**Hand-over after the customer visit**

The customer is a household-goods brand with no factory of its own; it has its products made under contract. It wants a robot vacuum cleaner that also wipes hard floors with a damp cloth in the same run. The users live in flats with low sofas, hard floors, short carpets, long hair and pets.

**Volume and price:** 50,000 a year. They aim at a factory price of 60 US dollars without the dock.

**Size:** the body must turn between chair legs and pass under sofas, so at most 330 mm across and 80 mm high. Soft parts that yield may stand out further. At most 3 kg dry.

**Performance**
- 80 minutes on a charge at 28 W rated power, from a 14.4 V battery
- 0.25 m/s on short carpet
- thresholds up to 15 mm
- 1,400 Pa of suction
- room for 180 ml of dust and 200 ml of water; 0.25 kg carried in all

**Behaviour:** it must notice a knock on the nose or on either side of the front, and stop at stairs.

**Must work with the dock, charger and remote that they already sell**
- The dock has two sprung contacts 58 mm apart, 43 mm in from the robot's nose, which work from 8 to 11 mm above the floor.
- The charger gives 19 V and 0.6 A, through the dock or a 5.5 × 2.1 mm barrel plug.
- Dock and remote signal in 38 kHz infrared.

**Safety:** rigid parts that house the battery must be UL 94 V-0.

**Brand and service:** two retail chains each want their own top surface, without a change to the rest of the body. Owners empty the dust without tools. They change battery, filter, brushes and cloth at home with at most a crosshead screwdriver.

Processes and suppliers are open.

## Design

## What the floor and the battery ask

At the limits of the brief the loaded robot weighs 3.25 kg, or 32 N. Short carpet drags with about a fifth of that: 0.2 × 32 / 2 = 3.2 N per driven wheel. On a 30 mm wheel radius this is 0.1 N m.

The run needs 28 W × 80/60 h = 37.3 Wh. Four 18650 cells of 2.6 Ah give 14.4 × 2.6 = 37.4 Wh, just enough when new.

## Four choices that set the layout

| Question | Chosen | Alternative | Why it loses |
|---|---|---|---|
| Pick-up | plain mouth, two side brushes | driven roller | A 35 mm roller needs about 40 mm fore and aft. A 330 mm body has that room, but the roller adds a motor and gears to the price and winds up hair. |
| Finding its way | gyro (not in the model yet) and wheel counters | laser turret | The fenders over 60 mm wheels already reach 64 mm. A 20 mm turret on top breaks the 80 mm limit, and costs more. |
| Dust and water | one drawer at the rear | bin lifted out of the top | Its lid would cut through the surface that each chain wants to change. |
| Wetting the cloth | two wicks | pump | A pump adds a drive, and contacts between drawer and body. |

## Packing a 295 × 70 mm body

The drawer fills the rear. Ahead of it come the mouth, the blower on the centre line, the battery, and a caster 102 mm ahead of the wheel axle. The drive wheels stand at the sides on a 225 mm track.

The battery sets the height in the middle. Its 37 mm pack reaches 50.2 mm above the floor, the main board lies at 54 mm, the shell's deck ends at 65.5 mm and the top plate at 69 mm. The bumper's lip is highest, at 70 mm.

The top plate is a separate disc on thin double-sided tape, with a notch for a blade at its rear. A chain's own surface is then one new plate. It also hides the cored screw posts.

## Wheels that follow a threshold

With the caster on a 15 mm step, the body rests on it and on the mop's rear edge, and the axle line lifts by 15 × 133 / 227 = 8.8 mm. Fixed wheels would hang in the air there. So each gear case is an arm that swings about a pivot 50.4 mm ahead of the axle, and drops its wheel 21 mm.

- **Spring:** 13 N at 27 mm from the pivot gives 13 × 27 / 50.4 = 7 N at the tyre.
- **Motor:** it lies on the pivot's axis, and its sleeve is the inner bearing. Its lead leaves 10 mm above that axis, so it moves less than 5 mm as the arm swings.
- **Gears:** four stages give 62.4 to 1. At 0.9 per stage, 0.1 N m at the wheel asks 2.4 mN m of a motor that stalls at 18 mN m.
- **Speed:** at 12 V that load leaves 5,190 rpm, or 83 rpm at the wheel: 0.26 m/s.
- **Jam:** the bridge limits the motor to 0.5 A of its 1.2 A stall current, which holds the wheel to its peak of about 0.3 N m. The third stage sets this limit: at 0.8 A, 27 N on the tip of a 3.2 mm wide tooth would give 93 MPa, and acetal yields near 65 MPa. At 0.5 A it sees 93 × 0.5 / 0.8 = 58 MPa, and the last gear 29 MPa.

The axle runs in sintered bronze bushes. The arm can also rise 1.3 mm, so that the body settles on the mop and presses it down.

## Sweeping wide, sucking narrow

The mouth is 90 × 15.8 mm, with a rubber lip behind it that ends 1.5 mm above the floor. The side brushes sweep from 15 mm off the centre line to 155 mm, past the body's side, so the narrow mouth serves the full width. Each brush has a flat 5,000 rpm motor and a 30.2 to 1 gearbox: 166 rpm unloaded.

Air enters the drawer low, past a silicone flap. It drops its dirt, rises through sponge and pleated filter, and leaves high for the blower. After an open-cell foam it goes out through slots in the left flank. The blower is bought complete, rated 1,600 Pa and 18 W.

## One drawer for dust and water

- **Dust:** 123 × 62 × 29 mm, less 25 ml for the filter tray, is about 200 ml.
- **Water:** the tank wraps round three sides of the dust room. 6,280 mm² × 38.6 mm is 242 ml, about 230 ml after draft and ribs.
- **Wicks:** an estimated 1 ml a minute each, still to be tested, empties the tank in 115 minutes.

Narrow beads round the air windows sink 0.85 mm into a foam gasket. A latch pressed down 3 mm frees the drawer. The mop plate clips on below, and two pegs take its drag.

## Knocks, stairs and the dock

The bumper slides back 4 mm against a leaf spring. Two switches sit 57° to either side of the nose, so that a knock on the side reaches one. Infrared sensors look down at the nose and at both front sides. Two plated pads, centred 58 mm apart and 43 mm in from the nose, lie 9.5 mm above the floor. The sensor board behind the bumper's dark window carries four 38 kHz receivers, without which the robot would miss both dock and remote. Two look out beside the nose and one to either front side, each through its own opening in the bumper.

## Materials and processes at 50,000 a year

This volume pays for moulds. Most mouldings get draft, usually 0.6°, and screw bosses are cored. Where the mould's halves can shut on each other at 3.5°, a window needs no slide.

| Pieces | Material | Process |
|---|---|---|
| Chassis, shell, battery door | PC-ABS V0 | injection moulding |
| Top plate, bumper and strip, drawer, tank top, filter tray, mop holder, ducts, mouth frame, wheel housings, brush gearboxes, encoder covers, cliff sensor holders | PC-ABS | injection moulding |
| Drawer lid, key panel, keys, sensor windows | PC | injection moulding |
| Wheel gear cases and covers | PA6-GF30 | injection moulding |
| Gears, hubs, drawer latch, caster cup and roller | acetal | injection moulding |
| Tyres; mouth lip, blower cradle | NR; EPDM | rubber moulding |
| Flap, plug, drip nozzles | silicone | liquid silicone moulding |
| Side brushes | TPU | moulded round nylon tufts |
| Pinions | brass | turned, hobbed |
| Wheel axles, caster stem | cold-heading steel | headed, rolled, zinc plated |
| Leaf spring; charging pads | 301 steel; brass | stamped, bent |
| Suspension and latch springs | spring steel; stainless steel | coiled |
| Gaskets, foams, felt, cloth | foam, felt, fabric | die-cut |
| Boards | FR4 | etched, reflowed |

Motors, blower, battery, switches, infrared receivers, bushes, pins, screws and filter are bought.

## Wires, assembly and service

The pack's 3.2 A peak passes 5 A plugs and a 5 A fuse. Leads run over the housings to sockets along the main board's edges. The left brush socket is poled the other way round, so that like motors both sweep inward.

Pads, caster, cliff sensors, mouth and power board go into the chassis first. Wheel modules, brush drives, blower and main board follow from above, then bumper strip, shell and bumper. Battery, drawer and brushes stay reachable afterwards. Two screws open the battery door, one holds each brush, and the caster pulls out by hand.

## Check against the brief

| Target | Verdict |
|---|---|
| 330 × 80 mm | met: 295 × 70 mm, bristles apart |
| 3 kg dry | met: 2.7 kg |
| 80 min, 28 W, 14.4 V | to be tested: 80 min from a new pack's rating, with no margin for ageing, which calls for 18650 cells above 2.6 Ah |
| 0.25 m/s on carpet | to be tested: 0.26 m/s at 12 V, on an assumed carpet drag |
| 15 mm threshold | to be tested: the bumper clears it at 17 mm and the arms reach down, but grip on the edge is unproven: 60° up the wheel it takes a friction of tan 60° = 1.7, beyond plain rubber, so the tread must hook it, with deeper blocks if the test fails |
| 1,400 Pa | to be tested at the mouth; the fan is rated 1,600 Pa |
| 180 ml dust, 200 ml water, 0.25 kg | met: about 200 and 230 ml; the drive sum's 3.25 kg includes the load |
| Knocks, stairs | to be tested ahead; no sensor guards the rear |
| Dock, charger, remote | met in position and voltage; 0.6 A at 16.8 V takes 10.1 of the charger's 11.4 W, so the charge chip's losses must be worked out; the infrared signal is to be tested |
| V-0 round the battery | met by chassis and door |
| Own top surface | met: one plate |
| Home service | met: no tool for dust, filter and cloth; a screwdriver for battery and brushes |
| 60 dollars | not costed, which has to be done before release; served by the plain mouth, gyro and wicks |

Weak spots, all still open:
- Missed: the water must stop whenever the robot stands, and the model has no shut-off. The wicks have no valve. Water seeps while the robot stands, so the tank is filled for one run and emptied for dry work. Even so, 230 − 2 × 80 = 70 ml is left after an 80-minute run and can make a puddle on which someone slips. Before release, I have to work out a valve at the nozzles or on the tank's vent, what drives it across the joint between drawer and body, and how soon the wicks then stop dripping; failing that, a pump must replace them.
- A wheel jammed at the bridge's 0.5 A limit puts 58 MPa on the third gear stage, not far below acetal's yield. Whether the teeth survive until the firmware stops the drive is to be tested; if they don't, the bridge's limit must fall or the teeth widen.
- There is no rear caster; the mop is the rear support. So its damp cloth also drags over carpets in a mixed run. It needs a lift, and the drawer a skid, unless the customer agrees to keep wet runs off carpet.
- No sensor looks down at the rear, so the robot may only reverse over floor that it has just crossed, or out of the dock, which the owner must set up well away from stairs. A rear sensor has to be added, or the customer asked whether this limit will do.

design.py (build123d, millimetres) builds the pieces and their assembly, and ends with product, the parts list, where each made piece names the folder of its shop programs. Its other words: bodies: what moves as one, the first standing still; joins: how the copies of a body hold; joints: a tree, each at 0 in the pose drawn; stops: copies that meet at the end of a range; couples: gears, screws, belts and cables; followers: pushed along until they touch; rolls: how it runs on the floor; springs: their two ends; cables: drawn only; order: each copy with the way it comes from, and how far; show: about six seconds of the product at work; along: threaded on before the wire is fixed; bends: pressed aside as the other moves; limbs: a latch, tab or flap that bends as part of its piece; yearly: how many are made in a year; spec: the ratings, loads, sizes and flows of such a product; drives: what moves each axis; tools: tool points with their payload. Part 1 of 4:

FILE: design.py
"""Robot vacuum and mop, 295 x 70 mm: a suction mouth with no roller, two side brushes, a rear bin with a water tank.
+y is forward, +x the robot's right. Pieces that come as a pair are drawn for the right side."""
import math

from build123d import *


DRAFT = 0.6  # degrees, on faces along a mould's pull
SHUT_OFF = 3.5  # degrees, on the edges of a window in which the mould's halves shut on each other
CORNER_R, ROOT_R = 1.2, 1  # inside corners of mouldings, about half a wall: between walls, and at their floor or roof
BOSS_ROOT_R = 0.7  # at the foot of a boss or a thin wall
PLAY = 0.3  # between mouldings that pass each other
SIDES = {"Right": 1, "Left": -1}

# Thread-forming screws: diameter, length; pilot and clearance holes
SMALL_SCREW, SCREW, LONG_SCREW = (2.2, 6.5), (2.9, 9.5), (2.9, 13)
SMALL_PILOT, SMALL_CLEAR, SMALL_BOSS = 1.8, 2.5, 4.6
PILOT, CLEAR, BOSS = 2.3, 3.3, 6.2
MOTOR_SCREW, MOTOR_SCREW_PITCH, MOTOR_BOSS, MOTOR_SHAFT = (2.5, 5), 17, 6.4, 2  # face of the 370 and 500 can motors

# Skin
BUMPER_R, HEIGHT = 147.5, 70
SHELL_R, WALL = 145, 2.5
PLATE_R, PLATE_TOP = 133, 69
DECK_Z, DECK_TOP, RIM_TOP, RIM_STEP_R = 62.1, 65.5, 68.5, 137.5
BAND_Z, FLANK_Z, FLANK_END_Y, FLANK_ANGLE = 57, 14, 7, 35.3  # the flanks run from FLANK_END_Y back to this angle behind the axle line
NOTCH_Y, NOTCH_TOP = (-46, -20), 41
SKIRT_R, SKIRT_Z = 139.8, 58
PANEL_Y, PANEL_W, KEY_D, KEY_PITCH, KEY_FLANGE = 108, 16, 11, 15, 2.55
PINHOLE, PINHOLE_D, PRY_NOTCH = (26, 108), 2, (4, 1.2)
DECK_RIB_Y, DECK_RIB_PITCH, DECK_RIB_Z = -10, 12.5, 57.6
BUMPER_Z, BUMPER_END_Y, BUMPER_WALL, LIP_R, BUMPER_TRAVEL = 23.5, 15, 3.3, 137.5, 4
WINDOW_Z, WINDOW_END_Y, WINDOW_T = (38, 58), 32, 1.8
GROOVE_Z, GROOVE_W, GROOVE_DEPTH = (39, 47.5), 3, 0.8

# Chassis
FLOOR_Z, FLOOR_TOP = 10, 13.5
NOSE_R, NOSE_TOP, WING_R, SIDE_WALL_R, SIDE_WALL, SIDE_WALL_TOP, SIDE_WALL_END_Y = 140.5, 18.5, 141.3, 136.8, 3, 57, 38
BAY_X, BAY_Y, BAY_Z, RAIL_Z, BAY_WALL_TOP, BAY_WALL_X, BAY_DRAFT, SILL_Y = 101, -44.5, 49.8, 51, 55.5, 41, 0.55, -47.7
WING_END_Y, BULKHEAD_TOP = -97.6, 44
POCKET_X, POCKET_Y, POCKET_TOP, PACK_L, PACK_W = 37.5, (40, 80), 50.2, 71, 37
DOOR_T, DOOR_SCREW, DOOR_EAR, DOOR_SEAT = 2, (44.5, 68), 9, 12.5
NICHE, PLUG_Z, PLUG_L = (-POCKET_X, -26, 29, 45), 20, 24  # beside the pack, for its plug
NICHE_X = (NICHE[0] + NICHE[1]) / 2
GUIDE = (29, 119)  # this pair of shell screws also guides the bumper
SHELL_SCREWS = [GUIDE, (64, 12), (110.5, -70)]
HOLD_DOWN = (124.5, 47)  # here the bumper's ends slide between a seat of the chassis and a post of the shell
TOWER_D, TOWER_BORE, TOWER_SEAT, SHOULDER_Z, NECK_D, TOWER_TOP = 10.5, 6.4, 18.3, 20.8, 6.4, 23.8
PANEL_X, PANEL_T, ROCKER_AT, JACK_Y, JACK_W, JACK_H = 135.5, 2, (-37.5, 35.5), -40.3, 9, 11
VENT_Z = (18, 23.5, 29, 34.5)

# Wheel module. Its frame: origin on the pivot at the motor's face, x forward, z outward.
WHEEL_R, WHEEL_W, WHEEL_X, RIM_R = 30, 15.5, 105, 23.5
TREADS, RIM_KEYS, SPOKE_ROOT_R = 24, 6, 0.6
RIM_KEY_W, RIM_KEY_H, TYRE_STRETCH = 4, 1.2, 0.5  # the keys under the tyre
WHEEL_ROWS = ((0, 0), (WHEEL_W, 0.5))  # each row of keys and of tread blocks: its face, and its stagger in pitches
MODULE, LAST_MODULE, SHIFT, ADDENDUM, BACKLASH = 0.5, 0.7, 0.35, 0.9, 0.06
PINION_L, PINION_BORE, PINION_LEAD, SHAFT_SEAT, SHAFT_KNURL = 4, MOTOR_SHAFT, 0.2, MOTOR_SHAFT + 0.012, MOTOR_SHAFT + 0.06
PINION_TEETH, STEP_TEETH, LAST_TEETH = 10, (33, 12), (14, 35)  # 62.4 : 1
FIRST_X = -MODULE * (PINION_TEETH + STEP_TEETH[0]) / 2
GEAR_X = [FIRST_X - k * MODULE * sum(STEP_TEETH) / 2 for k in range(3)]
ARM = LAST_MODULE * sum(LAST_TEETH) / 2 - GEAR_X[2]
GEAR_Z, GEAR_W, GEAR_PIN, GEAR_BORE, PIN_SEAT = (3, 6.6, 10.2, 13.8), 3.2, 2, 2.15, 3
PIN_PRESS, PIN_SLIP = GEAR_PIN - 0.02, GEAR_PIN + 0.08  # holes for the steel pins
STEP_L, LAST_L, OUTPUT_W = 7, 10.1, 6.3
CASE_X, CASE_FLOOR, CASE_H, COVER_T, CASE_R, CASE_WALL = 79.3, 2.2, 20.7, 2, (14.8, 16.8), 2.1
CASE_SCREWS = [(x, s * y) for x, y in ((-8, 11.7), (-36, 12.6)) for s in (1, -1)]
SLEEVE_L, SLEEVE_ROOT_R = 7.5, 0.5  # the root's radius lies within the arm's end play
SLEEVE_D, STUB_D, AXLE_D, BUSH_D, BUSH_L = 28.4, 9, 5, 8, 4
AXLE_FLATS, FLATS_Z, AXLE_TIP_D, E_CLIP_GROOVE_D, E_CLIP_T = 4.1, (4.3, 12.3), 4, 3.2, 0.6  # FLATS_Z: from the hub's inner face
PIN_FLOOR, PIN_L, BUSH_Z, KNURL_BORE = 1, 22, (1, 20.3), 4.87
WHEEL_MOTOR_D, WHEEL_MOTOR_L = 24.4, 30.8
HORN_T, HORN_L, HOOK_T, SPRING_ARM = 3, 26.3, 3, 27  # the spring's hook passes over the horn
DROP, LIFT = 25, 1.5  # degrees: 21 mm down at the wheel, and 1.3 mm up, so that the body settles on the mop
WELL_X, WELL_Y, WELL_STEP = (78.8, 122), (-32, 66), (104.3, 37)
ROOF_Z, ROOF_T, FENDER_Z = 48.7, 2, 62.4
HOUSING_SCREWS = [(72, 70.5), (111, -39)]
SPRING_D, SPRING_WIRE, SPRING_L, SPRING_X = 6.4, 0.8, 78, CASE_X + CASE_H - HOOK_T / 2
HOOK_REACH = 1  # from the far face of post or lug to the middle of the hook's wire
SPRING_FRONT = ARM + HOOK_T / 2 + HOOK_REACH
SPRING_BACK = SPRING_FRONT - SPRING_L
POST_Y = SPRING_BACK + HOOK_REACH + HOOK_T

# Lever microswitch 13 x 6
SWITCH_L, SWITCH_H, SWITCH_T, SWITCH_PITCH, SWITCH_HINGE, SWITCH_PRESSED, SWITCH_PEG = 12.8, 6.5, 5.8, 6.5, (-5.4, 5.3), 6.1, 2.04
DROP_SWITCH = (87, ARM - HORN_L * math.sin(math.radians(DROP)) - HORN_T / 2 * math.cos(math.radians(DROP)) - SWITCH_PRESSED, ROOF_Z + ROOF_T)
BUMP_R, BUMP_ANGLE, BUMP_Z = 132, 33, 30.5  # the bumper's switches face outward, far enough round to feel a knock on the side
PADDLE_X, PADDLE_Y = (0.5, 6.5), 8.1  # in the switch's frame: 0.3 off its lever

# Side brush drive. Its frame: origin on the floor under the brush, x toward the motor.
BRUSH_AT, BRUSH_BOX_ANGLE, BRUSH_REACH, BRUSH_ARMS, BRUSH_DROOP = (85, 85.5), 24, 70.5, 3, 6.5
IDLER_TEETH, BRUSH_TEETH = (58, 10), 52  # 30.2 : 1
IDLER_PIN_Z, IDLER_PIN_L = 16.1, 10
IDLER_X = MODULE * (IDLER_TEETH[1] + BRUSH_TEETH) / 2
BRUSH_MOTOR_X = IDLER_X + MODULE * (IDLER_TEETH[0] + PINION_TEETH) / 2
BOX_Z, BOX_FLOOR, BOX_TOP, LID_T, BOX_WALL = 16.5, 18, 25.3, 1.8, 1.4
BOX_LOBES = [(0, 15.3), (IDLER_X, 16.8), (BRUSH_MOTOR_X, 13.2)]
BOX_EARS = [(-19.3, 0), (34, 19.5), (34, -19.5)]
BRUSH_SHAFT_D, BRUSH_SQUARE, BRUSH_SEAT, HUB_Z, ARM_Z = 7, 4.8, 5.8, (2.6, 9.2), 6.8
BRUSH_MOTOR_D, BRUSH_MOTOR_L, TUFT_D, TUFT_ROOT, ARM_END = 32, 19.5, 2.6, 22, 32

# Caster
CASTER_Y, CASTER_TRAIL, ROLLER_R, ROLLER_W, CUP_R, CUP_Z, CUP_ROOF, SKID_Z = 102, 8, 9.5, 12, 17.5, 12.2, 22, 3.5
CASTER_WELL_R, CASTER_ROOF, CASTER_TOWER, STEM_D, CASTER_AXLE, CHEEK_BORE = 18.3, 26, 40, 4, (3, 20), 2.97
STEM_FOOT, STEM_COLLAR, STEM_GROOVE, STEM_TOP, STEM_GROOVE_D, FINGER_X, FINGER_T = 19.6, (24.2, 25.4), (45.1, 47), 49, 3.2, 2.1, 1.2

# Air way
MOUTH_X, MOUTH_Y, FRAME_X, FRAME_Z, FRAME_SCREW, FRAME_SEAT = 45, (-41.8, -26), 57, 7, (52, -38.6), 8.8
LIP_T, LIP_X, LIP_Z, LIP_PEG_D, LIP_PEGS = 1.5, 48, 1.5, 2, [(x, -45.4) for x in range(-40, 41, 20)]
INLET_X, INLET_Z, OUTLET_X, OUTLET_Z = 35, (22, 36), 30, (45, 51.5)
GASKET_T, GASKET_SQUEEZE = 3, 0.85
DUCT_SCREW, DUCT_SEAT, DUCT_WALL = (50.5, -31), 17, 2.2
FOAM_X, FOAM_T, FOAM_Y, FOAM_H = -61, 5, (-41.6, -2.6), 36
FAN_Y, FAN_R, FAN_Z, FAN_EYE, FAN_LUG_X, FAN_OUTLET_X, IMPELLER_R = 5, 31.5, (24, 42), 28, 38, -40, 26
FAN_MOTOR_D, FAN_MOTOR_Z, HOOD_Z, HOOD_NOSE, HOOD_BACK = 30, 15.5, (43.3, 54.2), 18, BAY_Y + 3.5

# Bin and mop
BIN_X, BIN_Y, BIN_R, BIN_TOP, BIN_FLOOR, BIN_TRAVEL = 101, -48, 144.8, 56.5, 12.6, 110
TANK_Z, TANK_TOP, TANK_R, TANK_WALL, TANK_CORNER_R, DIRECTOR_H, LID_Z = 51.2, 53.2, 141.6, 2, 1.8, 0.4, 54.3
DUST_X, DUST_Y, DUST_CORNERS, TRAY_Z, LEDGE, SEAL_T, SEAL_SQUEEZE = 63, (-114.5, -49.8), (10, 4), 43, 1.2, 1.5, 0.4
FLAP_T, FLAP_ROOT, STUD_D, FLAP_STUDS = 0.6, 38, 2, [(x, 39.7) for x in (-28, 0, 28)]
CATCH_Y, CATCH_W, CATCH_T, CATCH_Z, CATCH_POCKET_X = (-124.8, -131), 18, 1.5, 40.5, 13.3  # the lid's catch: a U spring whose ears hook under lugs of the tank top
LUG_Y, CATCH_BITE = -130.6, 1
FILTER_X, FILTER_Y, FILTER_Z, KEEL_Y, KEEL_W, KEEL_Z = 42, (-105, -61), (38.5, 42.5, 50.5), -81, 2.4, 33.3
HINGE_Y, HINGE_Z, HINGE_X, KNUCKLE_R, KNUCKLE_W = -43.2, TANK_TOP, 55, 3, 10.5
LATCH_W, LATCH_Z, LATCH_TRAVEL, LATCH_SEAT, LATCH_FOOT, LATCH_CHEEK = 34, 25, 3, 34, 16, 2.4
LATCH_POCKET_X, LATCH_POCKET_Y, LATCH_PLAY, LATCH_INNER_Y = 20.5, (-139.5, -133.3), 0.1, -142.2
HOOK_R, HOOK_NOSE_Y, HOOK_TOP, HOOK_RAMP = 142.1, -140.6, 59, 21
LATCH_SPRING_D, LATCH_SPRING_Y = 5, -138.2
FILLER, FILLER_D, BAFFLE_Y, MOP_PEG, PEG_D, NOZZLE, NOZZLE_D, WICK_D = (80, -68), 14, -80, (84, -88), 6, (72, -101), 6, 3
MOP_R, MOP_X, MOP_Y, CLOTH_T = 133, 97, -54, 4
CLIP_X, CLIP_Y, CLIP_W, CLIP_Z, CLIP_BITE = 98.3, -72, 12, 23.4, 0.7  # the mop holder's two clips, by the edge that they catch on in the bin's side
TAPE_L, TAPE_W, TAPE_T, TAPES = 70, 16, 0.75, [(52, -67), (-52, -67), (0, -114)]

# Bumper's inside
STRIP_Z, STRIP_R, STRIP_SEAT = 21, 140, 21.7
STRIP_SCREW_R, STRIP_SCREW_ANGLES = 142.8, (22, 78, 102, 158)
SENSOR_R, SENSOR_Z, SENSOR_POST_R, SENSOR_POST_ANGLES, EYE_ANGLES = (133.5, 143.5), 46, 139.5, (38.5, 90, 141.5), (45, 76, 104, 135)
LEAF_T, LEAF_Y, LEAF_SEAT, LEAF_Z, LEAF_ROOT, LEAF_ARM, LEAF_ANGLE, LEAF_BEND, LEAF_SCREW = 0.4, 126, 40, (30.8, 37.4), 12, 46, 7.3, 1.6, (5.5, 117)

# Boards and contacts
BOARD_T = 1.6
MAIN_X, MAIN_Y, MAIN_Z, MAIN_SCREWS = 56, (24, 94), 54, [(-47, 29), (47, 29), (0, 90)]
SIDE_SOCKETS = {"wheel": 41, "drop": 54, "brush": 64, "cliff": 75}  # along each side edge of the main board
FRONT_SOCKETS = {"key": -11, "cliff": 11, "sensor": 24.5, "pad": 37.5, "bumper": 48}
REAR_SOCKETS = {"battery": NICHE_X, "fan": 14, "power": 30}  # the tails of the battery's socket reach into the opening for its lead
KEY_BOARD_TOP, KEY_SCREW_X, KEY_BOARD_X, SENSOR_TAB_Y = 60.3, 12.5, 16.5, 123
POWER_Z, POWER_SCREWS = 16.2, [(120, -60), (111, -47.7)]
CLIFF_PLACES, CLIFF_Z, CLIFF_SCREW_X = [(114, 51, 90), (-114, 51, 90), (0, 128, 0)], 18, 12.5
PANE_X, PANE_L, PANE_W, PANE_T = 3.9, 6, 5.2, 1.2
PAD_AT, PAD_W, PAD_T, PAD_SEAT, PAD_SCREW_Y, PAD_EYE_X = (29, 98), 13, 0.5, 19.5, -6, 4.4


# ---------------------------------------------------------------- sketches and features

FRONT = Plane(origin=(0, 0, 0), x_dir=(-1, 0, 0), z_dir=(0, 1, 0))  # a sketch on it is seen from ahead


def polar(radius, angle):
    return radius * math.cos(math.radians(angle)), radius * math.sin(math.radians(angle))


def paired(*points):
    """Each point and its mirror image on the left side."""
    return [(s * x, y) for x, y in points for s in (1, -1)]


def rect(x0, x1, y0, y1, corner=0):
    with BuildSketch() as plan:
        with Locations(((x0 + x1) / 2, (y0 + y1) / 2)):
            Rectangle(abs(x1 - x0), abs(y1 - y0))
        if corner:
            fillet(plan.vertices(), corner)
    return plan.sketch


def discs(diameter, *points):
    with BuildSketch() as plan:
        with Locations(*(points or [(0, 0)])):
            Circle(diameter / 2)
    return plan.sketch


def poly(*points, corner=0):
    area = sum(a[0] * b[1] - b[0] * a[1] for a, b in zip(points, points[1:] + points[:1]))
    with BuildSketch() as plan:
        Polygon(*(points if area > 0 else points[::-1]), align=None)
        if corner:
            fillet(plan.vertices(), corner)
    return plan.sketch


def rounded(*corners):
    """A polygon whose corners are (x, y, radius)."""
    with BuildSketch() as plan:
        add(poly(*[corner[:2] for corner in corners]))
        for x, y, radius in corners:
            fillet(plan.vertices().sort_by_distance((x, y, 0))[0], radius)
    return plan.sketch


def oblong(a, b, width):
    """A slot between two centres."""
    with BuildSketch() as plan:
        SlotCenterPoint(((a[0] + b[0]) / 2, (a[1] + b[1]) / 2), b, width)
    return plan.sketch


def section(*path):
    """A closed outline through points; a point with a third number is reached by an arc of that radius."""
    with BuildSketch() as plan:
        with BuildLine():
            for a, b in zip(path, path[1:] + path[:1]):
                RadiusArc(a[:2], b[:2], b[2]) if len(b) == 3 else Line(a[:2], b)
        make_face()
    return plan.sketch


def both(plan):
    """A plan on the right side with its mirror image."""
    return Sketch([*plan.faces(), *plan.mirror(Plane.YZ).faces()])


def drafted(plan, start, end, draft=DRAFT, on=Plane.XY):
    """The plan extruded from start to end, up or down, narrowing on the way by the draft."""
    solids = []
    for face in plan.faces():
        prism = Solid.extrude(Pos(0, 0, start) * face, (0, 0, end - start))
        if draft:
            sides = [f for f in prism.faces() if abs(f.normal_at().Z) < 0.5]
            prism = prism.draft(sides, Plane((0, 0, start), z_dir=(0, 0, end - start)), draft)
        solids.append(on * prism)
    return Part(solids)


def revolved(profile):
    """A profile of (radius, height) turned about z."""
    return Solid.revolve(Plane.XZ * profile.face(), 360, Axis.Z)


def rise(plan, start, end, draft=DRAFT, on=Plane.XY):
    add(drafted(plan, start, end, draft, on))


def sink(plan, start, end, draft=DRAFT, on=Plane.XY):
    add(drafted(plan, start, end, draft, on), mode=Mode.SUBTRACT)


def trim(plan, start, end, draft=0, on=Plane.XY):
    add(drafted(plan, start, end, draft, on), mode=Mode.INTERSECT)


def inside_corners(part):
    """The edges at which two faces meet in a sharp inside corner."""
    sides = {}
    for face in part.faces():
        for edge in face.edges():
            normal = face.normal_at(edge @ 0.5)
            sides.setdefault(edge, []).append((normal, normal.cross(edge % 0.5)))
    return ShapeList(edge for edge, pair in sides.items() if len(pair) == 2 and pair[0][1].dot(pair[1][0]) > 0.5)


def upright_corners(part):
    return inside_corners(part).filter_by(lambda edge: abs((edge % 0.5).Z) > 0.9)


def corners_at(part, *levels):
    """The inside corners that lie on a floor or under a roof."""
    return inside_corners(part).filter_by(lambda edge: any(all(abs((edge @ u).Z - z) < 0.01 for u in (0, 0.5, 1)) for z in levels))


def domed(plan, top, foot, radius):
    """The plan drafted outward from top to foot, with the edge of its top rounded."""
    block = drafted(plan, top, foot, -DRAFT).solid()
    return block.fillet(radius, block.edges().filter_by_position(Axis.Z, top - 0.01, top + 0.01))


def rooted(block, foot):
    """The block with a rounded root, on a thin sole that lies within the floor."""
    with BuildPart() as root:
        add(block)
        rise(offset(Pos(0, 0, -foot) * block.faces().sort_by(Axis.Z)[0], ROOT_R + 0.5, mode=Mode.PRIVATE), foot, foot - 0.5, 0)
        fillet(corners_at(root.part, foot), ROOT_R)
    return root.part


def round_posts(diameter, points, foot, top):
    """Drafted posts of this diameter at the top, which flare into the floor that they stand on."""
    r, flare = diameter / 2 + (top - foot) * math.tan(math.radians(DRAFT)), BOSS_ROOT_R
    post = revolved(section((0, foot - 0.5), (r + flare, foot - 0.5), (r + flare, foot), (r, foot + flare, flare), (diameter / 2, top), (0, top)))
    add([Pos(*point) * post for point in points])


def pilot_holes(points, face, depth, diameter):
    """Cored pilot holes with a lead-in; a negative depth goes down from the face."""
    way, r = math.copysign(1, depth), diameter / 2
    pin = revolved(poly((0, 0), (r + 0.35, 0), (r, 0.35 * way), (r - 0.01 * abs(depth), depth), (0, depth)))
    add([Pos(x, y, face) * pin for x, y in points], mode=Mode.SUBTRACT)


def screw_bosses(points, foot, top, small=False, flared=True):
    """Bosses that grow from foot to top, each with the pilot hole for its screw."""
    outside, pilot, length = (SMALL_BOSS, SMALL_PILOT, SMALL_SCREW[1]) if small else (BOSS, PILOT, SCREW[1])
    if flared:
        round_posts(outside, points, foot, top)
    else:
        rise(discs(outside, *points), top, foot, -DRAFT)
    pilot_holes(points, top, math.copysign(length + 0.3, foot - top), pilot)


def teeth(module, count, pinion):
    """A 20 degree involute gear. Pinions are shifted out and have a tooth on x; wheels are shifted in and have a gap there."""
    shift, pressure = SHIFT if pinion else -SHIFT, math.radians(20)
    pitch = module * count / 2
    base, root, tip = pitch * math.cos(pressure), pitch + module * (shift - 1.25), pitch + module * (shift + ADDENDUM)
    involute = lambda a: math.tan(a) - a
    thick = module * (math.pi / 2 + 2 * shift * math.tan(pressure)) - BACKLASH
    half = lambda r: math.degrees(thick / 2 / pitch + involute(pressure) - involute(math.acos(min(base / r, 1))))
    flank, step = (root, pitch, tip), 360 / count
    if pinion:
        flank = (root, pitch + module * 0.3, tip)
    edges = []
    for k in range(count):
        middle = step * (k + (0 if pinion else 0.5))
        up, down = [polar(r, middle - half(r)) for r in flank], [polar(r, middle + half(r)) for r in flank[::-1]]
        edges += [Edge.make_three_point_arc(*up), Edge.make_line(up[2], down[0]), Edge.make_three_point_arc(*down), Edge.make_line(down[2], polar(root, middle + step - half(root)))]
    return Face(Wire(edges))


def square_plan(size):
    return rect(-size / 2, size / 2, -size / 2, size / 2, 0.5)


def arm_frame(side):
    return Plane(origin=(side * CASE_X, ARM, WHEEL_R), x_dir=(0, 1, 0), z_dir=(side, 0, 0)).location


def brush_frame(side):
    return Location((side * BRUSH_AT[0], BRUSH_AT[1], 0), (0, 0, 90 + side * (90 - BRUSH_BOX_ANGLE)))


def switch_frame(at, side, turn=0):
    """The left switch lies on its other broad side, so that the pair is symmetric."""
    return Pos(side * at[0], at[1], at[2] + SWITCH_T / 2) * Rot(0, 0, side * turn) * Rot(0, 90 - 90 * side, 0) * Pos(0, 0, -SWITCH_T / 2)


def placed(frame, *point):
    return tuple((frame * Pos(*point)).position)


CLIFF_FRAMES = [Location((x, y, 0), (0, 0, angle)) for x, y, angle in CLIFF_PLACES]
BUMP_SWITCH = (*polar(BUMP_R, BUMP_ANGLE), BUMP_Z)
BUMP_PLAN = Location(polar(BUMP_R, BUMP_ANGLE), BUMP_ANGLE - 90)
BAY_FACE = Plane(Pos(0, BAY_Y - 0.53, 0) * Rot(-BAY_DRAFT, 0, 0) * FRONT.location)  # the drafted wall that carries the bin's gasket
CLIFF_SCREWS = [placed(frame, CLIFF_SCREW_X, 0, 0)[:2] for frame in CLIFF_FRAMES]
BOX_SCREWS = [placed(brush_frame(side), x, y, 0)[:2] for side in (1, -1) for x, y in BOX_EARS]
STRIP_SCREWS = [polar(STRIP_SCREW_R, angle) for angle in STRIP_SCREW_ANGLES]
SENSOR_SCREWS = [polar(SENSOR_POST_R, angle) for angle in SENSOR_POST_ANGLES]
PAD_SCREWS = paired((PAD_AT[0], PAD_AT[1] + PAD_SCREW_Y))
FAN_SCREWS = paired((FAN_LUG_X, FAN_Y))
KEY_Y = (PANEL_Y - KEY_PITCH / 2, PANEL_Y + KEY_PITCH / 2)


# ---------------------------------------------------------------- body

def panel_plan(grow=0):
    return oblong((0, KEY_Y[0]), (0, KEY_Y[1]), PANEL_W + 2 * grow)


def rear_sector(angle):
    """All that lies behind two rays at this angle under the axle line."""
    x, y = polar(200, -angle)
    return poly((0, 0), (x, y), (x, -200), (-x, -200), (-x, y))


def make_top_plate():
    with BuildPart() as plate:
        rise(discs(2 * PLATE_R), DECK_TOP, PLATE_TOP, 1.5)
        fillet(plate.edges().sort_by(Axis.Z)[-1], 0.8)
        sink(panel_plan(0.15) + discs(PINHOLE_D, PINHOLE), DECK_TOP, PLATE_TOP, -1)
        sink(rect(-PRY_NOTCH[0] / 2, PRY_NOTCH[0] / 2, -PLATE_R - 1, PRY_NOTCH[1] - PLATE_R, 0.5), DECK_TOP, PLATE_TOP, -1)  # takes a blade, to lift the plate
    return plate.part


def shell_openings():
    """What the skirt leaves out: the way for the bin, and a notch in each flank."""
    return [drafted(rear_sector(FLANK_ANGLE - 0.2) - discs(2 * 139), FLANK_Z - 1, BAND_Z), drafted(both(rect(130, 170, *NOTCH_Y)), FLANK_Z - 1, NOTCH_TOP)]


def make_shell():
    inner = SHELL_R - WALL
    rim = section((0, DECK_Z), (0, DECK_TOP), (PLATE_R + PLAY, DECK_TOP), (PLATE_R + PLAY + 0.1, RIM_TOP), (RIM_STEP_R - 0.4, RIM_TOP), (RIM_STEP_R, RIM_TOP - 0.6),
                  (140, RIM_TOP - 0.6), (SHELL_R - 0.4, 63.3, 4.7), (SHELL_R + 0.1, FLANK_Z), (inner + 0.1, FLANK_Z), (inner - 0.4, 63), (139.7, 65.4, -2.5), (136, 65.4), (135.5, DECK_Z))
    nose = poly((0, DECK_Z), (0, DECK_TOP), (SKIRT_R - 1.1, DECK_TOP), (SKIRT_R - 0.1, DECK_TOP - 1), (SKIRT_R, SKIRT_Z), (SKIRT_R - 2.1, SKIRT_Z), (SKIRT_R - 2.3, DECK_Z))
    posts = paired(*SHELL_SCREWS)
    with BuildPart() as shell:
        add(revolved(rim) & drafted(rect(-200, 200, -200, FLANK_END_Y + 0.4), FLANK_Z - 1, HEIGHT))
        add(revolved(nose) & drafted(rect(-200, 200, FLANK_END_Y - 2.2, 200), HEIGHT, FLANK_Z))
        rise(both(rect(SKIRT_R - 2, 143, FLANK_END_Y - 2.2, FLANK_END_Y - 0.2)), 65.6, SKIRT_Z)  # closes the rim's ends
        add(shell_openings(), mode=Mode.SUBTRACT)
        # Ribs under the deck
        rise(both(rect(BAY_X, BAY_X + 1.6, -88, -42)), DECK_Z, TANK_TOP + PLAY)
        rise(both(rect(19.1, 20.9, -134, BAY_Y) + rect(44.1, 45.9, -128, BAY_Y - 3)), DECK_Z, BIN_TOP + PLAY)
        across, along = [DECK_RIB_Y - k * DECK_RIB_PITCH for k in range(10)], (6.5, 32.5, 57, 68, 80, 92, 112, 122)
        grid = Sketch() + [rect(-200, 200, y - 0.9, y + 0.9) for y in across] + [both(rect(x - 0.9, x + 0.9, -200, DECK_RIB_Y)) for x in along]
        rise((grid & discs(2 * 135)) - both(rect(92.9, 200, -34.1, 0)), DECK_Z, DECK_RIB_Z)
        rise(rect(FOAM_X - FOAM_T / 2 - 0.9, FOAM_X - FOAM_T / 2 + 0.9, FOAM_Y[0] + 0.5, FOAM_Y[1] - 1), DECK_Z, FLOOR_TOP + FOAM_H + 0.1)  # holds the exhaust foam down
        plug_x, pad_x = REAR_SOCKETS["battery"], FRONT_SOCKETS["pad"]
        plugs = rect(plug_x - 7.5, plug_x + 7.5, MAIN_Y[0] - 10, MAIN_Y[0] + 11.5, 2) + rect(pad_x - 5, pad_x + 5, MAIN_Y[1] - 9.5, MAIN_Y[1] + 3, 2)
        sink(both(rect(WELL_STEP[0] - 3.5, WELL_X[1] + 3, -19, 24, 3)) + plugs, DECK_TOP, DECK_Z, 1)  # room for the fenders and for the plugs of the battery and the charging pads
        # Fingers that keep the microswitches on their pegs, and pads that carry the bumper's ends
        x, y, z = DROP_SWITCH
        rise(both(rect(x - 4, x + 4, y - 0.9, y + 0.9)), DECK_Z, z + SWITCH_T + PLAY)
        rise(both(BUMP_PLAN * discs(3.2, (SWITCH_PITCH / 2, 2))), BUMP_Z + SWITCH_T + PLAY, DECK_Z, -DRAFT)
        rise(both(oblong(polar(LIP_R + 0.3, 12), polar(LIP_R + 0.3, 15), 1.6)), DECK_TOP - 0.5, DECK_TOP + 1.1)
        x, y = HOLD_DOWN
        rise(both(rect(x - 2.2, x + 2.2, y - 0.8, y + 0.8) + rect(x - 0.8, x + 0.8, y - 3, y + 3)), TOWER_TOP, DECK_Z, -DRAFT)  # posts that hold the bumper's ends down
        # Screw posts, cored from under the top plate
        rise(discs(8, *posts), TOWER_TOP, DECK_TOP, -DRAFT)
        sink(discs(4.8, *posts), DECK_TOP, TOWER_TOP + 10.5)
        pilot_holes(posts, TOWER_TOP, 8.5, PILOT)
        # Seat of the key panel and bosses of the key board
        rise(discs(SMALL_BOSS, *paired((KEY_SCREW_X, PANEL_Y))), KEY_BOARD_TOP, DECK_Z + 1, -DRAFT)
        pilot_holes(paired((KEY_SCREW_X, PANEL_Y)), KEY_BOARD_TOP, DECK_TOP - KEY_BOARD_TOP, SMALL_PILOT)
        sink(panel_plan(1.8) + rect(0, PANEL_W / 2 + 2.4, PANEL_Y - 2, PANEL_Y + 2, 0.3), DECK_TOP, DECK_TOP - 1.2)  # with room for the panel's gate
        sink(panel_plan(-0.5) + discs(3, PINHOLE), DECK_TOP, DECK_Z, 0)
    return shell.part


def make_key_panel():
    with BuildPart() as panel:
        rise(panel_plan(), DECK_TOP, PLATE_TOP + 0.2, 1.5)
        fillet(panel.edges().group_by(Axis.Z)[-1], 0.5)
        rise(panel_plan(1.6), DECK_TOP - 1.2, DECK_TOP, 0)  # flange under the top plate
        sink(panel_plan(-1.25), DECK_TOP - 1.2, 67.5, 1)
        sink(discs(KEY_D + 0.4, *[(0, y) for y in KEY_Y]), 67.5, HEIGHT, 0)
    return panel.part


def make_key():
    """It stands on the switch's button at z = 0, and the key board's lamps shine through it."""
    with BuildPart() as key:
        add(revolved(poly((0, 0), (1.5, 0), (1.6, 3.2), (KEY_D / 2 - 1.3, 3.2), (KEY_D / 2 - 1.2, 1.4), (KEY_D / 2 + 0.7, 1.4), (KEY_D / 2 + 0.7, KEY_FLANGE),
                          (KEY_D / 2, KEY_FLANGE), (KEY_D / 2 - 0.05, 4.4), (KEY_D / 2 - 0.3, 4.65), (0, 4.65))))
    return key.part


def well_plan(grow=0):
    (x0, x1), (y0, y1), (xs, ys) = WELL_X, WELL_Y, WELL_STEP
    return poly((x0 - grow, y0 - grow), (x1 + grow, y0 - grow), (x1 + grow, ys + grow), (xs + grow, ys + grow), (xs + grow, y1 + grow), (x0 - grow, y1 + grow), corner=1 + grow / 2)


def saddles(reach=4):
    """The two bearings of a wheel arm, half in the chassis and half in the wheel housing; reach: how far they run out of the well."""
    return [drafted(discs(d + 0.5, (ARM, WHEEL_R)), x - 4 * out, x + reach * out, 0, Plane.YZ) for d, x, out in ((SLEEVE_D, WELL_X[0] - 1, -1), (STUB_D, WELL_STEP[0] + 1, 1))]


def pocket_plan(grow=0):
    x, y0, y1, niche_x, niche_y = POCKET_X + grow, POCKET_Y[0] - grow, POCKET_Y[1] + grow, NICHE[1] + grow, NICHE[2] - grow
    return rounded((-x, y1, 3 + grow), (x, y1, 3 + grow), (x, y0, 3 + grow), (niche_x, y0, max(4 - grow, 0.5)), (niche_x, niche_y, max(2 + grow, 0.5)), (-x, niche_y, max(2 + grow, 0.5)))


def door_plan(grow=0):
    x, y = DOOR_SCREW
    return pocket_plan(1.6 + grow) + oblong((-x, y), (x, y), DOOR_EAR + 0.6 + 2 * grow)


def air_windows(grow=0):
    return rect(-INLET_X - grow, INLET_X + grow, INLET_Z[0] - grow, INLET_Z[1] + grow, 2) + rect(-OUTLET_X - grow, OUTLET_X + grow, OUTLET_Z[0] - grow, OUTLET_Z[1] + grow, 2)


def mouth_plan():
    return rect(-MOUTH_X, MOUTH_X, *MOUTH_Y, 2)


def panel_openings():
    """On the right the rocker's cut-out, 13.5 x 8.5, and a window in which the 5.5 x 2.1 barrel jack stands flush; on the left the exhaust slots."""
    (y, z), depth, foot = ROCKER_AT, PANEL_X - PANEL_T - 0.5, POWER_Z + BOARD_T
    right = rect(y - 6.85, y + 6.85, z - 4.25, z + 4.25) + rect(JACK_Y - JACK_W / 2 - 0.2, JACK_Y + JACK_W / 2 + 0.2, foot - 0.2, foot + JACK_H + 0.3)
    left = Sketch() + [oblong((NOTCH_Y[0] + 4, z), (NOTCH_Y[1] - 4, z), 3.2) for z in VENT_Z]
    return [drafted(plan, side * depth, side * PANEL_X, 0, Plane.YZ) for plan, side in ((right, 1), (left, -1))]


def nose_step():
    """All that lies ahead of the leaning faces in which the nose's ramp ends."""
    return drafted(rect(-200, 200, FLANK_END_Y - 0.04, 200), FLOOR_TOP, NOSE_TOP, SHUT_OFF)


def stem_socket():
    """The caster's bore, blind at the top, with a flat under the barb of its finger."""
    bore = Pos(0, CASTER_Y) * (discs(STEM_D + 0.2) + rect(0, FINGER_X, -1.4, 1.4))
    return drafted(bore, STEM_TOP, CASTER_TOWER, 0) + drafted(bore, CASTER_TOWER, CASTER_ROOF, -0.5)


def stem_hood():
    """The side of the caster's socket that rises to a half hood."""
    return drafted(rect(-6, 1.1, CASTER_Y - 6, CASTER_Y + 6), CASTER_TOWER, STEM_TOP + 2, SHUT_OFF)


def lead_way():
    """For the battery's lead, through the corner of its niche."""
    return drafted(rect(NICHE[0] + 1.5, NICHE[1] - 1.5, NICHE[2] - 5, NICHE[2] + 8), POCKET_TOP + 3, 44, SHUT_OFF)


def panel_recess():
    """In front of the right flank's panel, rounded at its foot and its front."""
    recess = drafted(rect(PANEL_X, 150, NOTCH_Y[0] + 0.4, NOTCH_Y[1] - 0.4), FLOOR_TOP, NOTCH_TOP, 0).solid()
    edges = recess.faces().sort_by(Axis.X)[0].edges()
    return recess.fillet(ROOT_R, [edges.sort_by(Axis.Z)[0], edges.sort_by(Axis.Y)[-1]])


def chassis_walls():
    """The walls and ribs that stand on the floor, with their corners and roots rounded."""
    notch_back, notch_front = NOTCH_Y
    bay = rect(-BAY_X - 2.6, BAY_X + 2.6, -200, BAY_Y + 2.25, 2.2) + both(rect(BAY_X, 150, -200, notch_back - 0.5) - discs(2 * (WING_R - SIDE_WALL)))
    inboard = lambda edge: math.hypot((edge @ 0.5).X, (edge @ 0.5).Y) < WING_R - 1
    with BuildPart() as walls:
        rise(discs(2 * WING_R) + rect(-BUMPER_R, BUMPER_R, -60, 60), FLOOR_Z, FLOOR_TOP, 0)
        rise(bay & discs(2 * WING_R), BAY_Z, FLOOR_Z, -BAY_DRAFT)
        rise(both((discs(2 * SIDE_WALL_R) - discs(2 * (SIDE_WALL_R - SIDE_WALL))) & rect(100, 150, notch_front + 1, SIDE_WALL_END_Y)), SIDE_WALL_TOP, FLOOR_TOP, -DRAFT)  # side walls, seen in the bumper's gaps
        rise(both(rect(PANEL_X - PANEL_T + 0.3, 150, notch_back + 3, notch_front + 1.8) & discs(2 * (WING_R - 0.2))), NOTCH_TOP + 2, FLOOR_TOP, -DRAFT)  # frames of the flanks' panels
        rise(both(well_plan(WALL)), WHEEL_R, FLOOR_TOP, -DRAFT)
        # Bulkheads wall the blower in, tie the wheel wells to the middle and leave the exhaust its way to the left; the exhaust foam stands between two pairs of ribs
        slot = [rect(x, x + 1.6, y - 2.2, y + 2.2) for x in (FOAM_X + 0.2, FOAM_X - FOAM_T - 1.8) for y in FOAM_Y]
        rise(both(rect(54, WELL_X[0] - 1, -2, 34) - rect(56.4, 80, 0.2, 31.8)) + rect(54, 56.4, -26, 0) + slot, BULKHEAD_TOP, FLOOR_TOP, -DRAFT)
        rise(both(Sketch() + [rect(WELL_X[1], 150, y - 1, y + 1) & discs(2 * SIDE_WALL_R - 2) for y in (-10, 10, 30)]), WHEEL_R - 0.5, FLOOR_TOP, -DRAFT)
        rise(rect(-56.2, -54.2, -26, -7) + rect(-55, 55, -20.2, -18.2), FLOOR_TOP, 19)
        fillet(upright_corners(walls.part).filter_by(inboard), CORNER_R)
        fillet(corners_at(walls.part, FLOOR_TOP).filter_by(inboard), ROOT_R)
        sink(both(rect(WELL_X[0] - 3, WELL_X[0], -10, 40)), BULKHEAD_TOP, WHEEL_R, DRAFT)  # room for the wheel housings
        sink(rect(-MOUTH_X - 3, MOUTH_X + 3, BAY_Y + 2.25, MOUTH_Y[1]), BAY_Z, FLOOR_TOP, BAY_DRAFT)  # the suction duct's seat stays square
        sink(rect(-200, 200, FLANK_END_Y - 1, 200) - discs(2 * (SIDE_WALL_R + 0.8)), FLOOR_TOP, NOSE_TOP, 0)  # here the side walls stand in the nose's ramp
        sink(rect(-200, 200, -76, 200), FLOOR_Z, FLOOR_TOP, 0)  # only the wings reach down to the underside
    return walls.part

def make_chassis():
    nose = poly((0, FLOOR_Z), (134.5, FLOOR_Z), (NOSE_R - 0.1, 16), (NOSE_R, NOSE_TOP), (137.2, NOSE_TOP), (137.1, 17), (133.5, FLOOR_TOP), (0, FLOOR_TOP))  # ramp for a 15 mm step
    wing = poly((0, FLOOR_Z), (142, FLOOR_Z), (144.5, 12.4), (144.6, FLOOR_TOP), (0, FLOOR_TOP))
    towers, (notch_back, notch_front), middle = paired(*SHELL_SCREWS), NOTCH_Y, sum(POCKET_Y) / 2
    with BuildPart() as chassis:
        add(revolved(nose) & drafted(rect(-200, 200, FLANK_END_Y - 2.2, 200), FLOOR_Z, HEIGHT))
        add(revolved(wing) & drafted(rect(-200, 200, -200, FLANK_END_Y), FLOOR_Z, HEIGHT))
        add(drafted(both(rect(136, NOSE_R - 0.3, FLANK_END_Y - 2.2, FLANK_END_Y + 1)), FLOOR_TOP, 16.2, 0) - nose_step())  # closes the ramp's ends
        sink(rear_sector(FLANK_ANGLE - 0.2) - discs(2 * WING_R), FLOOR_Z, FLOOR_TOP, 0)
        # Battery pocket, open below, and the caster's well
        add(rooted(domed(pocket_plan(2.6), POCKET_TOP + 2.8, FLOOR_TOP, ROOT_R + 2), FLOOR_TOP))
        add(rooted(domed(discs(2 * CASTER_WELL_R + 4.4, (0, CASTER_Y)), CASTER_ROOF + WALL, FLOOR_TOP, 1.5), FLOOR_TOP))
        rise(discs(BOSS, *paired(DOOR_SCREW)) + oblong(*paired(DOOR_SCREW), 3), DOOR_SEAT + 11.5, FLOOR_TOP, -DRAFT)
        rise(discs(DOOR_EAR + 3.6, *paired(DOOR_SCREW)), FLOOR_TOP, DOOR_SEAT + DOOR_T + 1.8)
        add(domed(pocket_plan(), POCKET_TOP, FLOOR_Z, ROOT_R), mode=Mode.SUBTRACT)
        ribs = both(rect(PACK_L / 2 + 0.1, POCKET_X + 1, middle - 1, middle + 1)) + [both(rect(19, 21, middle + s * (PACK_W / 2 + 0.1), middle + s * (PACK_W / 2 + 2.5))) for s in (1, -1)]
        rise(ribs, POCKET_TOP, 24)  # they centre the pack
        sink(door_plan(0.2) + rect(NICHE[0] + 1.5, NICHE[1] - 1.5, NICHE[2] - 2.8, NICHE[2], 1), FLOOR_Z, FLOOR_Z + DOOR_T, 1)  # the notch takes a fingernail, and the door's gate
        sink(discs(DOOR_EAR + 0.4, *paired(DOOR_SCREW)), FLOOR_Z + DOOR_T, DOOR_SEAT + DOOR_T, 1)
        pilot_holes(paired(DOOR_SCREW), DOOR_SEAT + DOOR_T, 8.2, PILOT)
        add(lead_way(), mode=Mode.SUBTRACT)
        rise(both(rect(33, 34.6, 73, 79)), POCKET_TOP + 2, MAIN_Z)  # rests under the main board
        add(domed(discs(2 * CASTER_WELL_R, (0, CASTER_Y)), CASTER_ROOF, FLOOR_Z, ROOT_R), mode=Mode.SUBTRACT)
        # The caster's socket: the stem's tip bears on the roof of a half hood, and a finger snaps into its groove
        g0, g1 = STEM_GROOVE
        round_posts(8.2, [(0, CASTER_Y)], CASTER_ROOF + WALL, CASTER_TOWER)
        add(drafted(discs(8.2, (0, CASTER_Y)), CASTER_TOWER, STEM_TOP + 2) & stem_hood())
        rise(rect(FINGER_X - 0.1, FINGER_X + FINGER_T, CASTER_Y - 1.75, CASTER_Y + 1.75), CASTER_TOWER, g1)
        sink(rect(FINGER_X - 0.2, FINGER_X, CASTER_Y - 2, CASTER_Y + 2), CASTER_TOWER, g1, 0)
        add(stem_socket(), mode=Mode.SUBTRACT)
        barb = poly((FINGER_X + 0.3, g0), (FINGER_X, g0), (FINGER_X - 0.45, g0 + 0.8), (FINGER_X - 0.45, g1 - 0.7), (FINGER_X + 0.1, g1), (FINGER_X + 0.3, g1))
        rise(barb, -CASTER_Y - 1, -CASTER_Y + 1, 0, Plane.XZ)
        screw_bosses(paired(LEAF_SCREW), CASTER_ROOF + WALL, LEAF_SEAT, small=True, flared=False)
        # Posts of the main board and the blower, cored from below
        for points, under, foot, top in ((MAIN_SCREWS[:2], FLOOR_Z, FLOOR_TOP, MAIN_Z), (MAIN_SCREWS[2:], CASTER_ROOF, CASTER_ROOF + WALL, MAIN_Z), (FAN_SCREWS, FLOOR_Z, FLOOR_TOP, FAN_Z[1] - 2)):
            screw_bosses(points, foot, top)
            sink(discs(3.8, *points), under, top - 12)
        # Towers of the shell screws
        round_posts(TOWER_D, towers, FLOOR_TOP, SHOULDER_Z)
        rise(discs(NECK_D, *towers), SHOULDER_Z, TOWER_TOP, 0)
        sink(discs(TOWER_BORE, *towers), TOWER_SEAT, FLOOR_Z, -DRAFT)
        sink(discs(CLEAR, *towers), TOWER_SEAT, TOWER_TOP, 0)
        # Brush drives, sensors, contacts and switches
        screw_bosses(BOX_SCREWS, FLOOR_TOP, BOX_TOP - 2)
        screw_bosses(CLIFF_SCREWS, FLOOR_TOP, CLIFF_Z, small=True, flared=False)
        screw_bosses(PAD_SCREWS, FLOOR_TOP, PAD_SEAT, small=True)
        rise(discs(SMALL_BOSS, *POWER_SCREWS), POWER_Z, FLOOR_TOP, -DRAFT)
        pilot_holes(POWER_SCREWS, POWER_Z, -5.4, SMALL_PILOT)
        pegs, (x, y) = paired((SWITCH_PITCH / 2, 0)), HOLD_DOWN
        rise(both(BUMP_PLAN * oblong(*pegs, 2.6)), BUMP_Z, FLOOR_TOP, -DRAFT)
        rise(both(BUMP_PLAN * discs(SWITCH_PEG, *pegs)), BUMP_Z, BUMP_Z + PIN_SEAT, 0)
        rise(both(BUMP_PLAN * rect(2.2, 4.2, 0, PADDLE_Y - 2.4)), BUMPER_Z, FLOOR_TOP, -DRAFT)  # the bumper stops on these ribs before it crushes a switch
        rise(both(rect(x - 1, x + 1, y - 3, y + 3)), SHOULDER_Z, FLOOR_TOP, -DRAFT)  # seats of the bumper's ends
        openings = discs(11, *paired(BRUSH_AT)) + both(rect(PAD_AT[0] - PAD_W / 2 - 0.5, PAD_AT[0] + PAD_W / 2 + 0.5, PAD_AT[1] - 1.5, PAD_AT[1] + PAD_W + 1, 1))
        sink(openings + [frame * rect(-8.2, 8.2, -3.9, 3.9, 1.2) for frame in CLIFF_FRAMES], FLOOR_Z, FLOOR_TOP, 0)
        toe = PAD_AT[1] + PAD_W
        rise(both(rect(PAD_AT[0] - 4, PAD_AT[0] + 4, toe - 0.8, toe + 3.6)), FLOOR_TOP, FLOOR_TOP + 2.2)  # ledges that back the pads' toes
        add(chassis_walls())
        # Bin bay, with its rails, its wings and two air windows
        sink(rect(-BAY_X - 0.4, BAY_X + 0.4, -200, BAY_Y - 0.05, CORNER_R + 0.5) + rect(-BAY_X - 5, BAY_X + 5, -200, WING_END_Y), BAY_Z, FLOOR_Z, BAY_DRAFT)
        rise(both(rect(BAY_X + 0.4, BAY_X + 2.6, WING_END_Y, BAY_Y - 0.05) & discs(2 * WING_R)), BAY_Z, RAIL_Z, BAY_DRAFT)
        rise(rect(-BAY_WALL_X, BAY_WALL_X, BAY_Y - 0.05, BAY_Y + 2.25), BAY_Z, BAY_WALL_TOP, BAY_DRAFT)
        sink(air_windows(), BAY_Y - 1, BAY_Y + 3, 0, FRONT)
        # Suction mouth; the sill behind it clamps the lip and ends the bin's overtravel
        rise(rect(-FRAME_X, FRAME_X, SILL_Y, BAY_Y), FLOOR_Z, FLOOR_TOP)
        sink(mouth_plan(), FLOOR_Z, FLOOR_TOP, 0)
        sink(discs(LIP_PEG_D + 0.2, *LIP_PEGS), FLOOR_Z, FLOOR_TOP - 1.2, 0)
        rise(both(oblong(FRAME_SCREW, (FRAME_SCREW[0], FRAME_SCREW[1] - 2.5), SMALL_BOSS)) + discs(SMALL_BOSS, *paired(DUCT_SCREW)), DUCT_SEAT, FLOOR_TOP, -DRAFT)
        pilot_holes(paired(FRAME_SCREW), FLOOR_Z, 5.9, SMALL_PILOT)
        pilot_holes(paired(DUCT_SCREW), DUCT_SEAT, -5.6, SMALL_PILOT)
        # Wheel wells, drafted both ways from the floor's top
        x, y = HOUSING_SCREWS[1]
        rise(both(rect(x - 1.1, x + 1.1, y, WELL_Y[0] - 1)), WHEEL_R, FLOOR_TOP, -DRAFT)
        screw_bosses(paired(*HOUSING_SCREWS), FLOOR_TOP, WHEEL_R)
        sink(discs(3, *paired(*HOUSING_SCREWS)), FLOOR_Z, WHEEL_R - 12)
        for end in (FLOOR_Z, WHEEL_R):
            sink(both(well_plan()), FLOOR_TOP, end, -DRAFT)
        add(saddles() + [s.mirror(Plane.YZ) for s in saddles()], mode=Mode.SUBTRACT)
        sink(rect(116.5, WELL_X[1] + 3, WELL_Y[0] - 4, WELL_Y[0] - 1.5), POWER_Z - 1.4, WHEEL_R, -DRAFT)  # room for the power board
        # Panels behind the flanks' notches: switch and jack on the right, exhaust slots on the left
        rise(both(rect(PANEL_X - PANEL_T + 0.3, PANEL_X, notch_back + 0.4, notch_front)), FLOOR_TOP, NOTCH_TOP - 0.4, 0)
        rise(both(rect(130.5, PANEL_X, notch_back - 1.8, notch_back + 0.9) & discs(2 * 142)), FLOOR_TOP, NOTCH_TOP - 0.4, 0)  # ties each panel to its wing
        add([panel_recess(), panel_recess().mirror(Plane.YZ), *panel_openings()], mode=Mode.SUBTRACT)
    return chassis.part


def make_battery_door():
    with BuildPart() as door:
        rise(door_plan(), FLOOR_Z + DOOR_T, FLOOR_Z, 1)
        rise(pocket_plan(-0.3) - pocket_plan(-1.5), FLOOR_Z + DOOR_T, FLOOR_Z + DOOR_T + 1, 0)  # locating lip
        rise(discs(DOOR_EAR, *paired(DOOR_SCREW)), FLOOR_Z + DOOR_T, DOOR_SEAT + DOOR_T, 1)  # ears, in which the screw heads lie flush
        sink(discs(6.1, *paired(DOOR_SCREW)), FLOOR_Z, DOOR_SEAT, 1)
        sink(discs(CLEAR, *paired(DOOR_SCREW)), DOOR_SEAT, DOOR_SEAT + DOOR_T, 0)
    return door.part


def make_battery_foam():
    with BuildPart() as foam:
        rise(rect(-30, 30, -9, 9, 2), 0, 1.8, 0)
    return foam.part


# ---------------------------------------------------------------- bumper

def window_band(grow=0):
    (z0, z1), r = WINDOW_Z, BUMPER_R - WINDOW_T
    return revolved(poly((r, z0 - grow), (r + 2, z0 - 0.15 - grow), (r + 2, z1 + 0.15 + grow), (r, z1 + grow))) & drafted(rect(-200, 200, WINDOW_END_Y - grow, 200), 0, HEIGHT, 0)


def make_bumper():
    inner = BUMPER_R - BUMPER_WALL
    profile = section((inner, BUMPER_Z), (inner, 64.8), (inner - 1.8, 66.4, -2), (LIP_R, 67), (LIP_R, HEIGHT - 0.6), (LIP_R + 0.6, HEIGHT), (143.4, HEIGHT - 0.5), (BUMPER_R, 65, 4.6),
                      (BUMPER_R, BUMPER_Z + 0.8), (BUMPER_R - 0.8, BUMPER_Z))
    with BuildPart() as bumper:
        add(revolved(profile))
        trim(rect(-200, 200, BUMPER_END_Y, 200), 0, HEIGHT)
        for x, y in STRIP_SCREWS:  # lugs for the strip's screws
            outward = math.copysign(1, -x)
            add(drafted(rect(-x - 2.1 * outward, -x + (2.1 + abs(x) / 45) * outward, BUMPER_Z - 1, BUMPER_Z + 6.6), y - 2.2, y + 16, -DRAFT, FRONT) & drafted(discs(2 * inner + 1), BUMPER_Z, HEIGHT, 0))
        pilot_holes(STRIP_SCREWS, BUMPER_Z, 5.3, SMALL_PILOT)
        add(window_band(0.15), mode=Mode.SUBTRACT)
        sink(rect(-4.5, 4.5, WINDOW_Z[0] - 0.7, WINDOW_Z[0] + 1), BUMPER_R - WINDOW_T + 0.2, 150, -DRAFT, FRONT)  # room for the window's gate
        for angle in EYE_ANGLES:  # openings behind the window
            x = polar(inner, angle)[0]
            sink(rect(x - 13, x + 13, SENSOR_Z, SENSOR_Z + 8, 2), 80, 150, -DRAFT, FRONT)
    return bumper.part


def make_bumper_window():
    with BuildPart() as window:
        add(window_band())
        trim(discs(2 * BUMPER_R), 0, HEIGHT)
    return window.part


def make_bumper_strip():
    """It closes the bumper from below, rides on two towers and two seats, and carries the sensor board."""
    r, (gx, gy) = BUMPER_R - 0.6, GUIDE
    hx, hy = HOLD_DOWN
    with BuildPart() as strip:
        add(revolved(poly((STRIP_R, STRIP_Z), (STRIP_R, BUMPER_Z), (r, BUMPER_Z), (r - 0.1, 19.5), (r - 0.9, 17), (145.3, 17), (145.2, STRIP_Z))))
        trim(rect(-200, 200, BUMPER_END_Y, 200), 0, HEIGHT)
        web = poly((gx - 6.5, gy - 6.5), (gx + 6.5, gy - 6.5), (gx + 6.5, gy + 9), (gx + 37, gy + 9), (gx + 37, r), (gx - 6.5, r), corner=2)  # guide tab, braced along the rim
        end_tab = rect(hx - 4.5, r, hy - 3, hy + 8, 1.5)
        rise(both((web + end_tab) & discs(2 * STRIP_R + 2)) + discs(6.4, *SENSOR_SCREWS), STRIP_Z, BUMPER_Z, 0)
        rise(both(rect(gx - 6.4, gx - 4.9, gy - 4.5, 140.5) + rect(gx + 4.9, gx + 6.4, gy - 4.5, 138.5)), BUMPER_Z, 28)  # ribs on the tabs, for a pull or a lift by the bumper
        slot = NECK_D + 2 * 0.25
        sink(both(oblong((gx, gy + 0.25), (gx, gy + BUMPER_TRAVEL - 0.25), slot)) + discs(SMALL_CLEAR, *STRIP_SCREWS), STRIP_Z, BUMPER_Z, 0)
        sink(discs(4.5, *STRIP_SCREWS), STRIP_Z, STRIP_SEAT, 0)
        rise(both(BUMP_PLAN * rect(*PADDLE_X, PADDLE_Y, PADDLE_Y + 2.2)), BUMPER_Z, BUMP_Z + SWITCH_T)  # paddles that press the switches
        rise(discs(5, *SENSOR_SCREWS), SENSOR_Z, BUMPER_Z, -DRAFT)
        pilot_holes(SENSOR_SCREWS, SENSOR_Z, -6.8, SMALL_PILOT)
        sink(discs(2.6, *SENSOR_SCREWS), STRIP_Z, SENSOR_Z - 8.5)
    return strip.part


def bent_strip(thickness, radius, path):
    """The edge view of a strip: one face follows the path, with this inside radius at each corner; the metal lies on its left."""
    points = [Vector(*p) for p in path]
    ways = [(b - a).normalized() for a, b in zip(points, points[1:])]
    lefts = [Vector(-w.Y, w.X) * thickness for w in ways]
    near, far = [points[0]], [points[0] + lefts[0]]
    for corner, a, b, left_a, left_b in zip(points[1:], ways, ways[1:], lefts, lefts[1:]):
        turn = math.atan2(a.cross(b).Z, a.dot(b))
        r = radius + thickness * (turn > 0)
        reach = r * math.tan(abs(turn) / 2)
        near += [corner - a * reach, (corner + b * reach, -math.copysign(r, turn))]
        far += [(corner - a * reach + left_a, math.copysign(r, turn) - thickness), corner + b * reach + left_b]
    outline = near + [points[-1], points[-1] + lefts[-1]] + far[::-1]
    return section(*[(p[0].X, p[0].Y, p[1]) if isinstance(p, tuple) else (p.X, p.Y) for p in outline])


def make_leaf_spring():
    """Two arms press the bumper forward."""
    dx, dy = polar(LEAF_ARM, LEAF_ANGLE)
    tip = (LEAF_ROOT + dx, LEAF_Y + dy)
    with BuildPart() as leaf:
        rise(bent_strip(LEAF_T, LEAF_BEND, [(-tip[0], tip[1]), (-LEAF_ROOT, LEAF_Y), (LEAF_ROOT, LEAF_Y), tip]), *LEAF_Z, 0)
        rise(bent_strip(LEAF_T, LEAF_BEND, [(LEAF_SCREW[1] - 4, LEAF_SEAT), (LEAF_Y, LEAF_SEAT), (LEAF_Y, LEAF_Z[0])]), -LEAF_ROOT + 2, LEAF_ROOT - 2, 0, Plane.YZ)
        sink(discs(SMALL_CLEAR, *paired(LEAF_SCREW)), LEAF_SEAT, LEAF_SEAT + LEAF_T, 0)
    return leaf.part


def make_charging_pad():
    """Its face stands 0.5 under the chassis, through a window."""
    with BuildPart() as pad:
        face = FLOOR_Z - PAD_T
        rise(bent_strip(PAD_T, PAD_T, [(PAD_SCREW_Y - 4, PAD_SEAT), (0, PAD_SEAT), (0, face), (PAD_W, face), (PAD_W, face + 4)]), -PAD_W / 2, PAD_W / 2, 0, Plane.YZ)
        sink(discs(SMALL_CLEAR, (0, PAD_SCREW_Y)) + discs(1.4, (PAD_EYE_X, PAD_SCREW_Y)), PAD_SEAT, PAD_SEAT + PAD_T, 0)  # screw hole and solder eye
    return pad.part


def pane_plan(x, grow=0):
    return rect(x - PANE_L / 2 - grow, x + PANE_L / 2 + grow, -PANE_W / 2 - grow, PANE_W / 2 + grow, 1 + grow)


def make_cliff_holder():
    """Opaque: the wall between the lamp's cell and the receiver's runs from the board to the outside, between their two windows."""
    with BuildPart() as holder:
        rise(rect(-8, 8, -3.7, 3.7, 1), FLOOR_TOP, FLOOR_Z, 1)
        rise(rect(-9, 9, -4.5, 4.5, 1.5), CLIFF_Z, FLOOR_TOP, 1)
        sink(both(pane_plan(PANE_X, -0.6)), FLOOR_Z + PANE_T, CLIFF_Z, -1)
        sink(both(pane_plan(PANE_X, 0.05) + rect(PANE_X, 9, -1, 1)), FLOOR_Z, FLOOR_Z + PANE_T, 0)  # seats, notched for the windows' gates
    return holder.part


def make_cliff_window():
    with BuildPart() as window:
        rise(pane_plan(0), 0, PANE_T, 1)
    return window.part


# ---------------------------------------------------------------- wheel modules

def case_plan(grow=0):
    """The outline round the pivot and the axle."""
    small, large = CASE_R[0] + grow, CASE_R[1] + grow
    lean = 90 - math.degrees(math.asin((large - small) / ARM))
    (ax, ay), (bx, by) = polar(small, lean), polar(large, lean)
    return section((ax, ay), (small, 0, small), (ax, -ay, small), (bx - ARM, -by), (-ARM - large, 0, large), (bx - ARM, by, large))


def pin_holes(floor, ends, diameter):
    """Blind holes that trap the gear pins: a seat at the floor, and from there a wider taper that leads the pin in."""
    holes = []
    for x, end in zip(GEAR_X, ends):
        seat = floor + math.copysign(PIN_SEAT, end - floor)
        holes.append(drafted(discs(diameter, (x, 0)), floor, seat, 0))
        if abs(end - floor) > PIN_SEAT:
            holes.append(drafted(discs(GEAR_PIN + 0.3, (x, 0)), seat, end, -DRAFT))
    return holes


CASE_BOSS_ENDS = [z - 0.2 for z in GEAR_Z[:3]]
COVER_BOSS_ENDS = [z + length + 0.2 for z, length in zip(GEAR_Z, (STEP_L, STEP_L, LAST_L))]
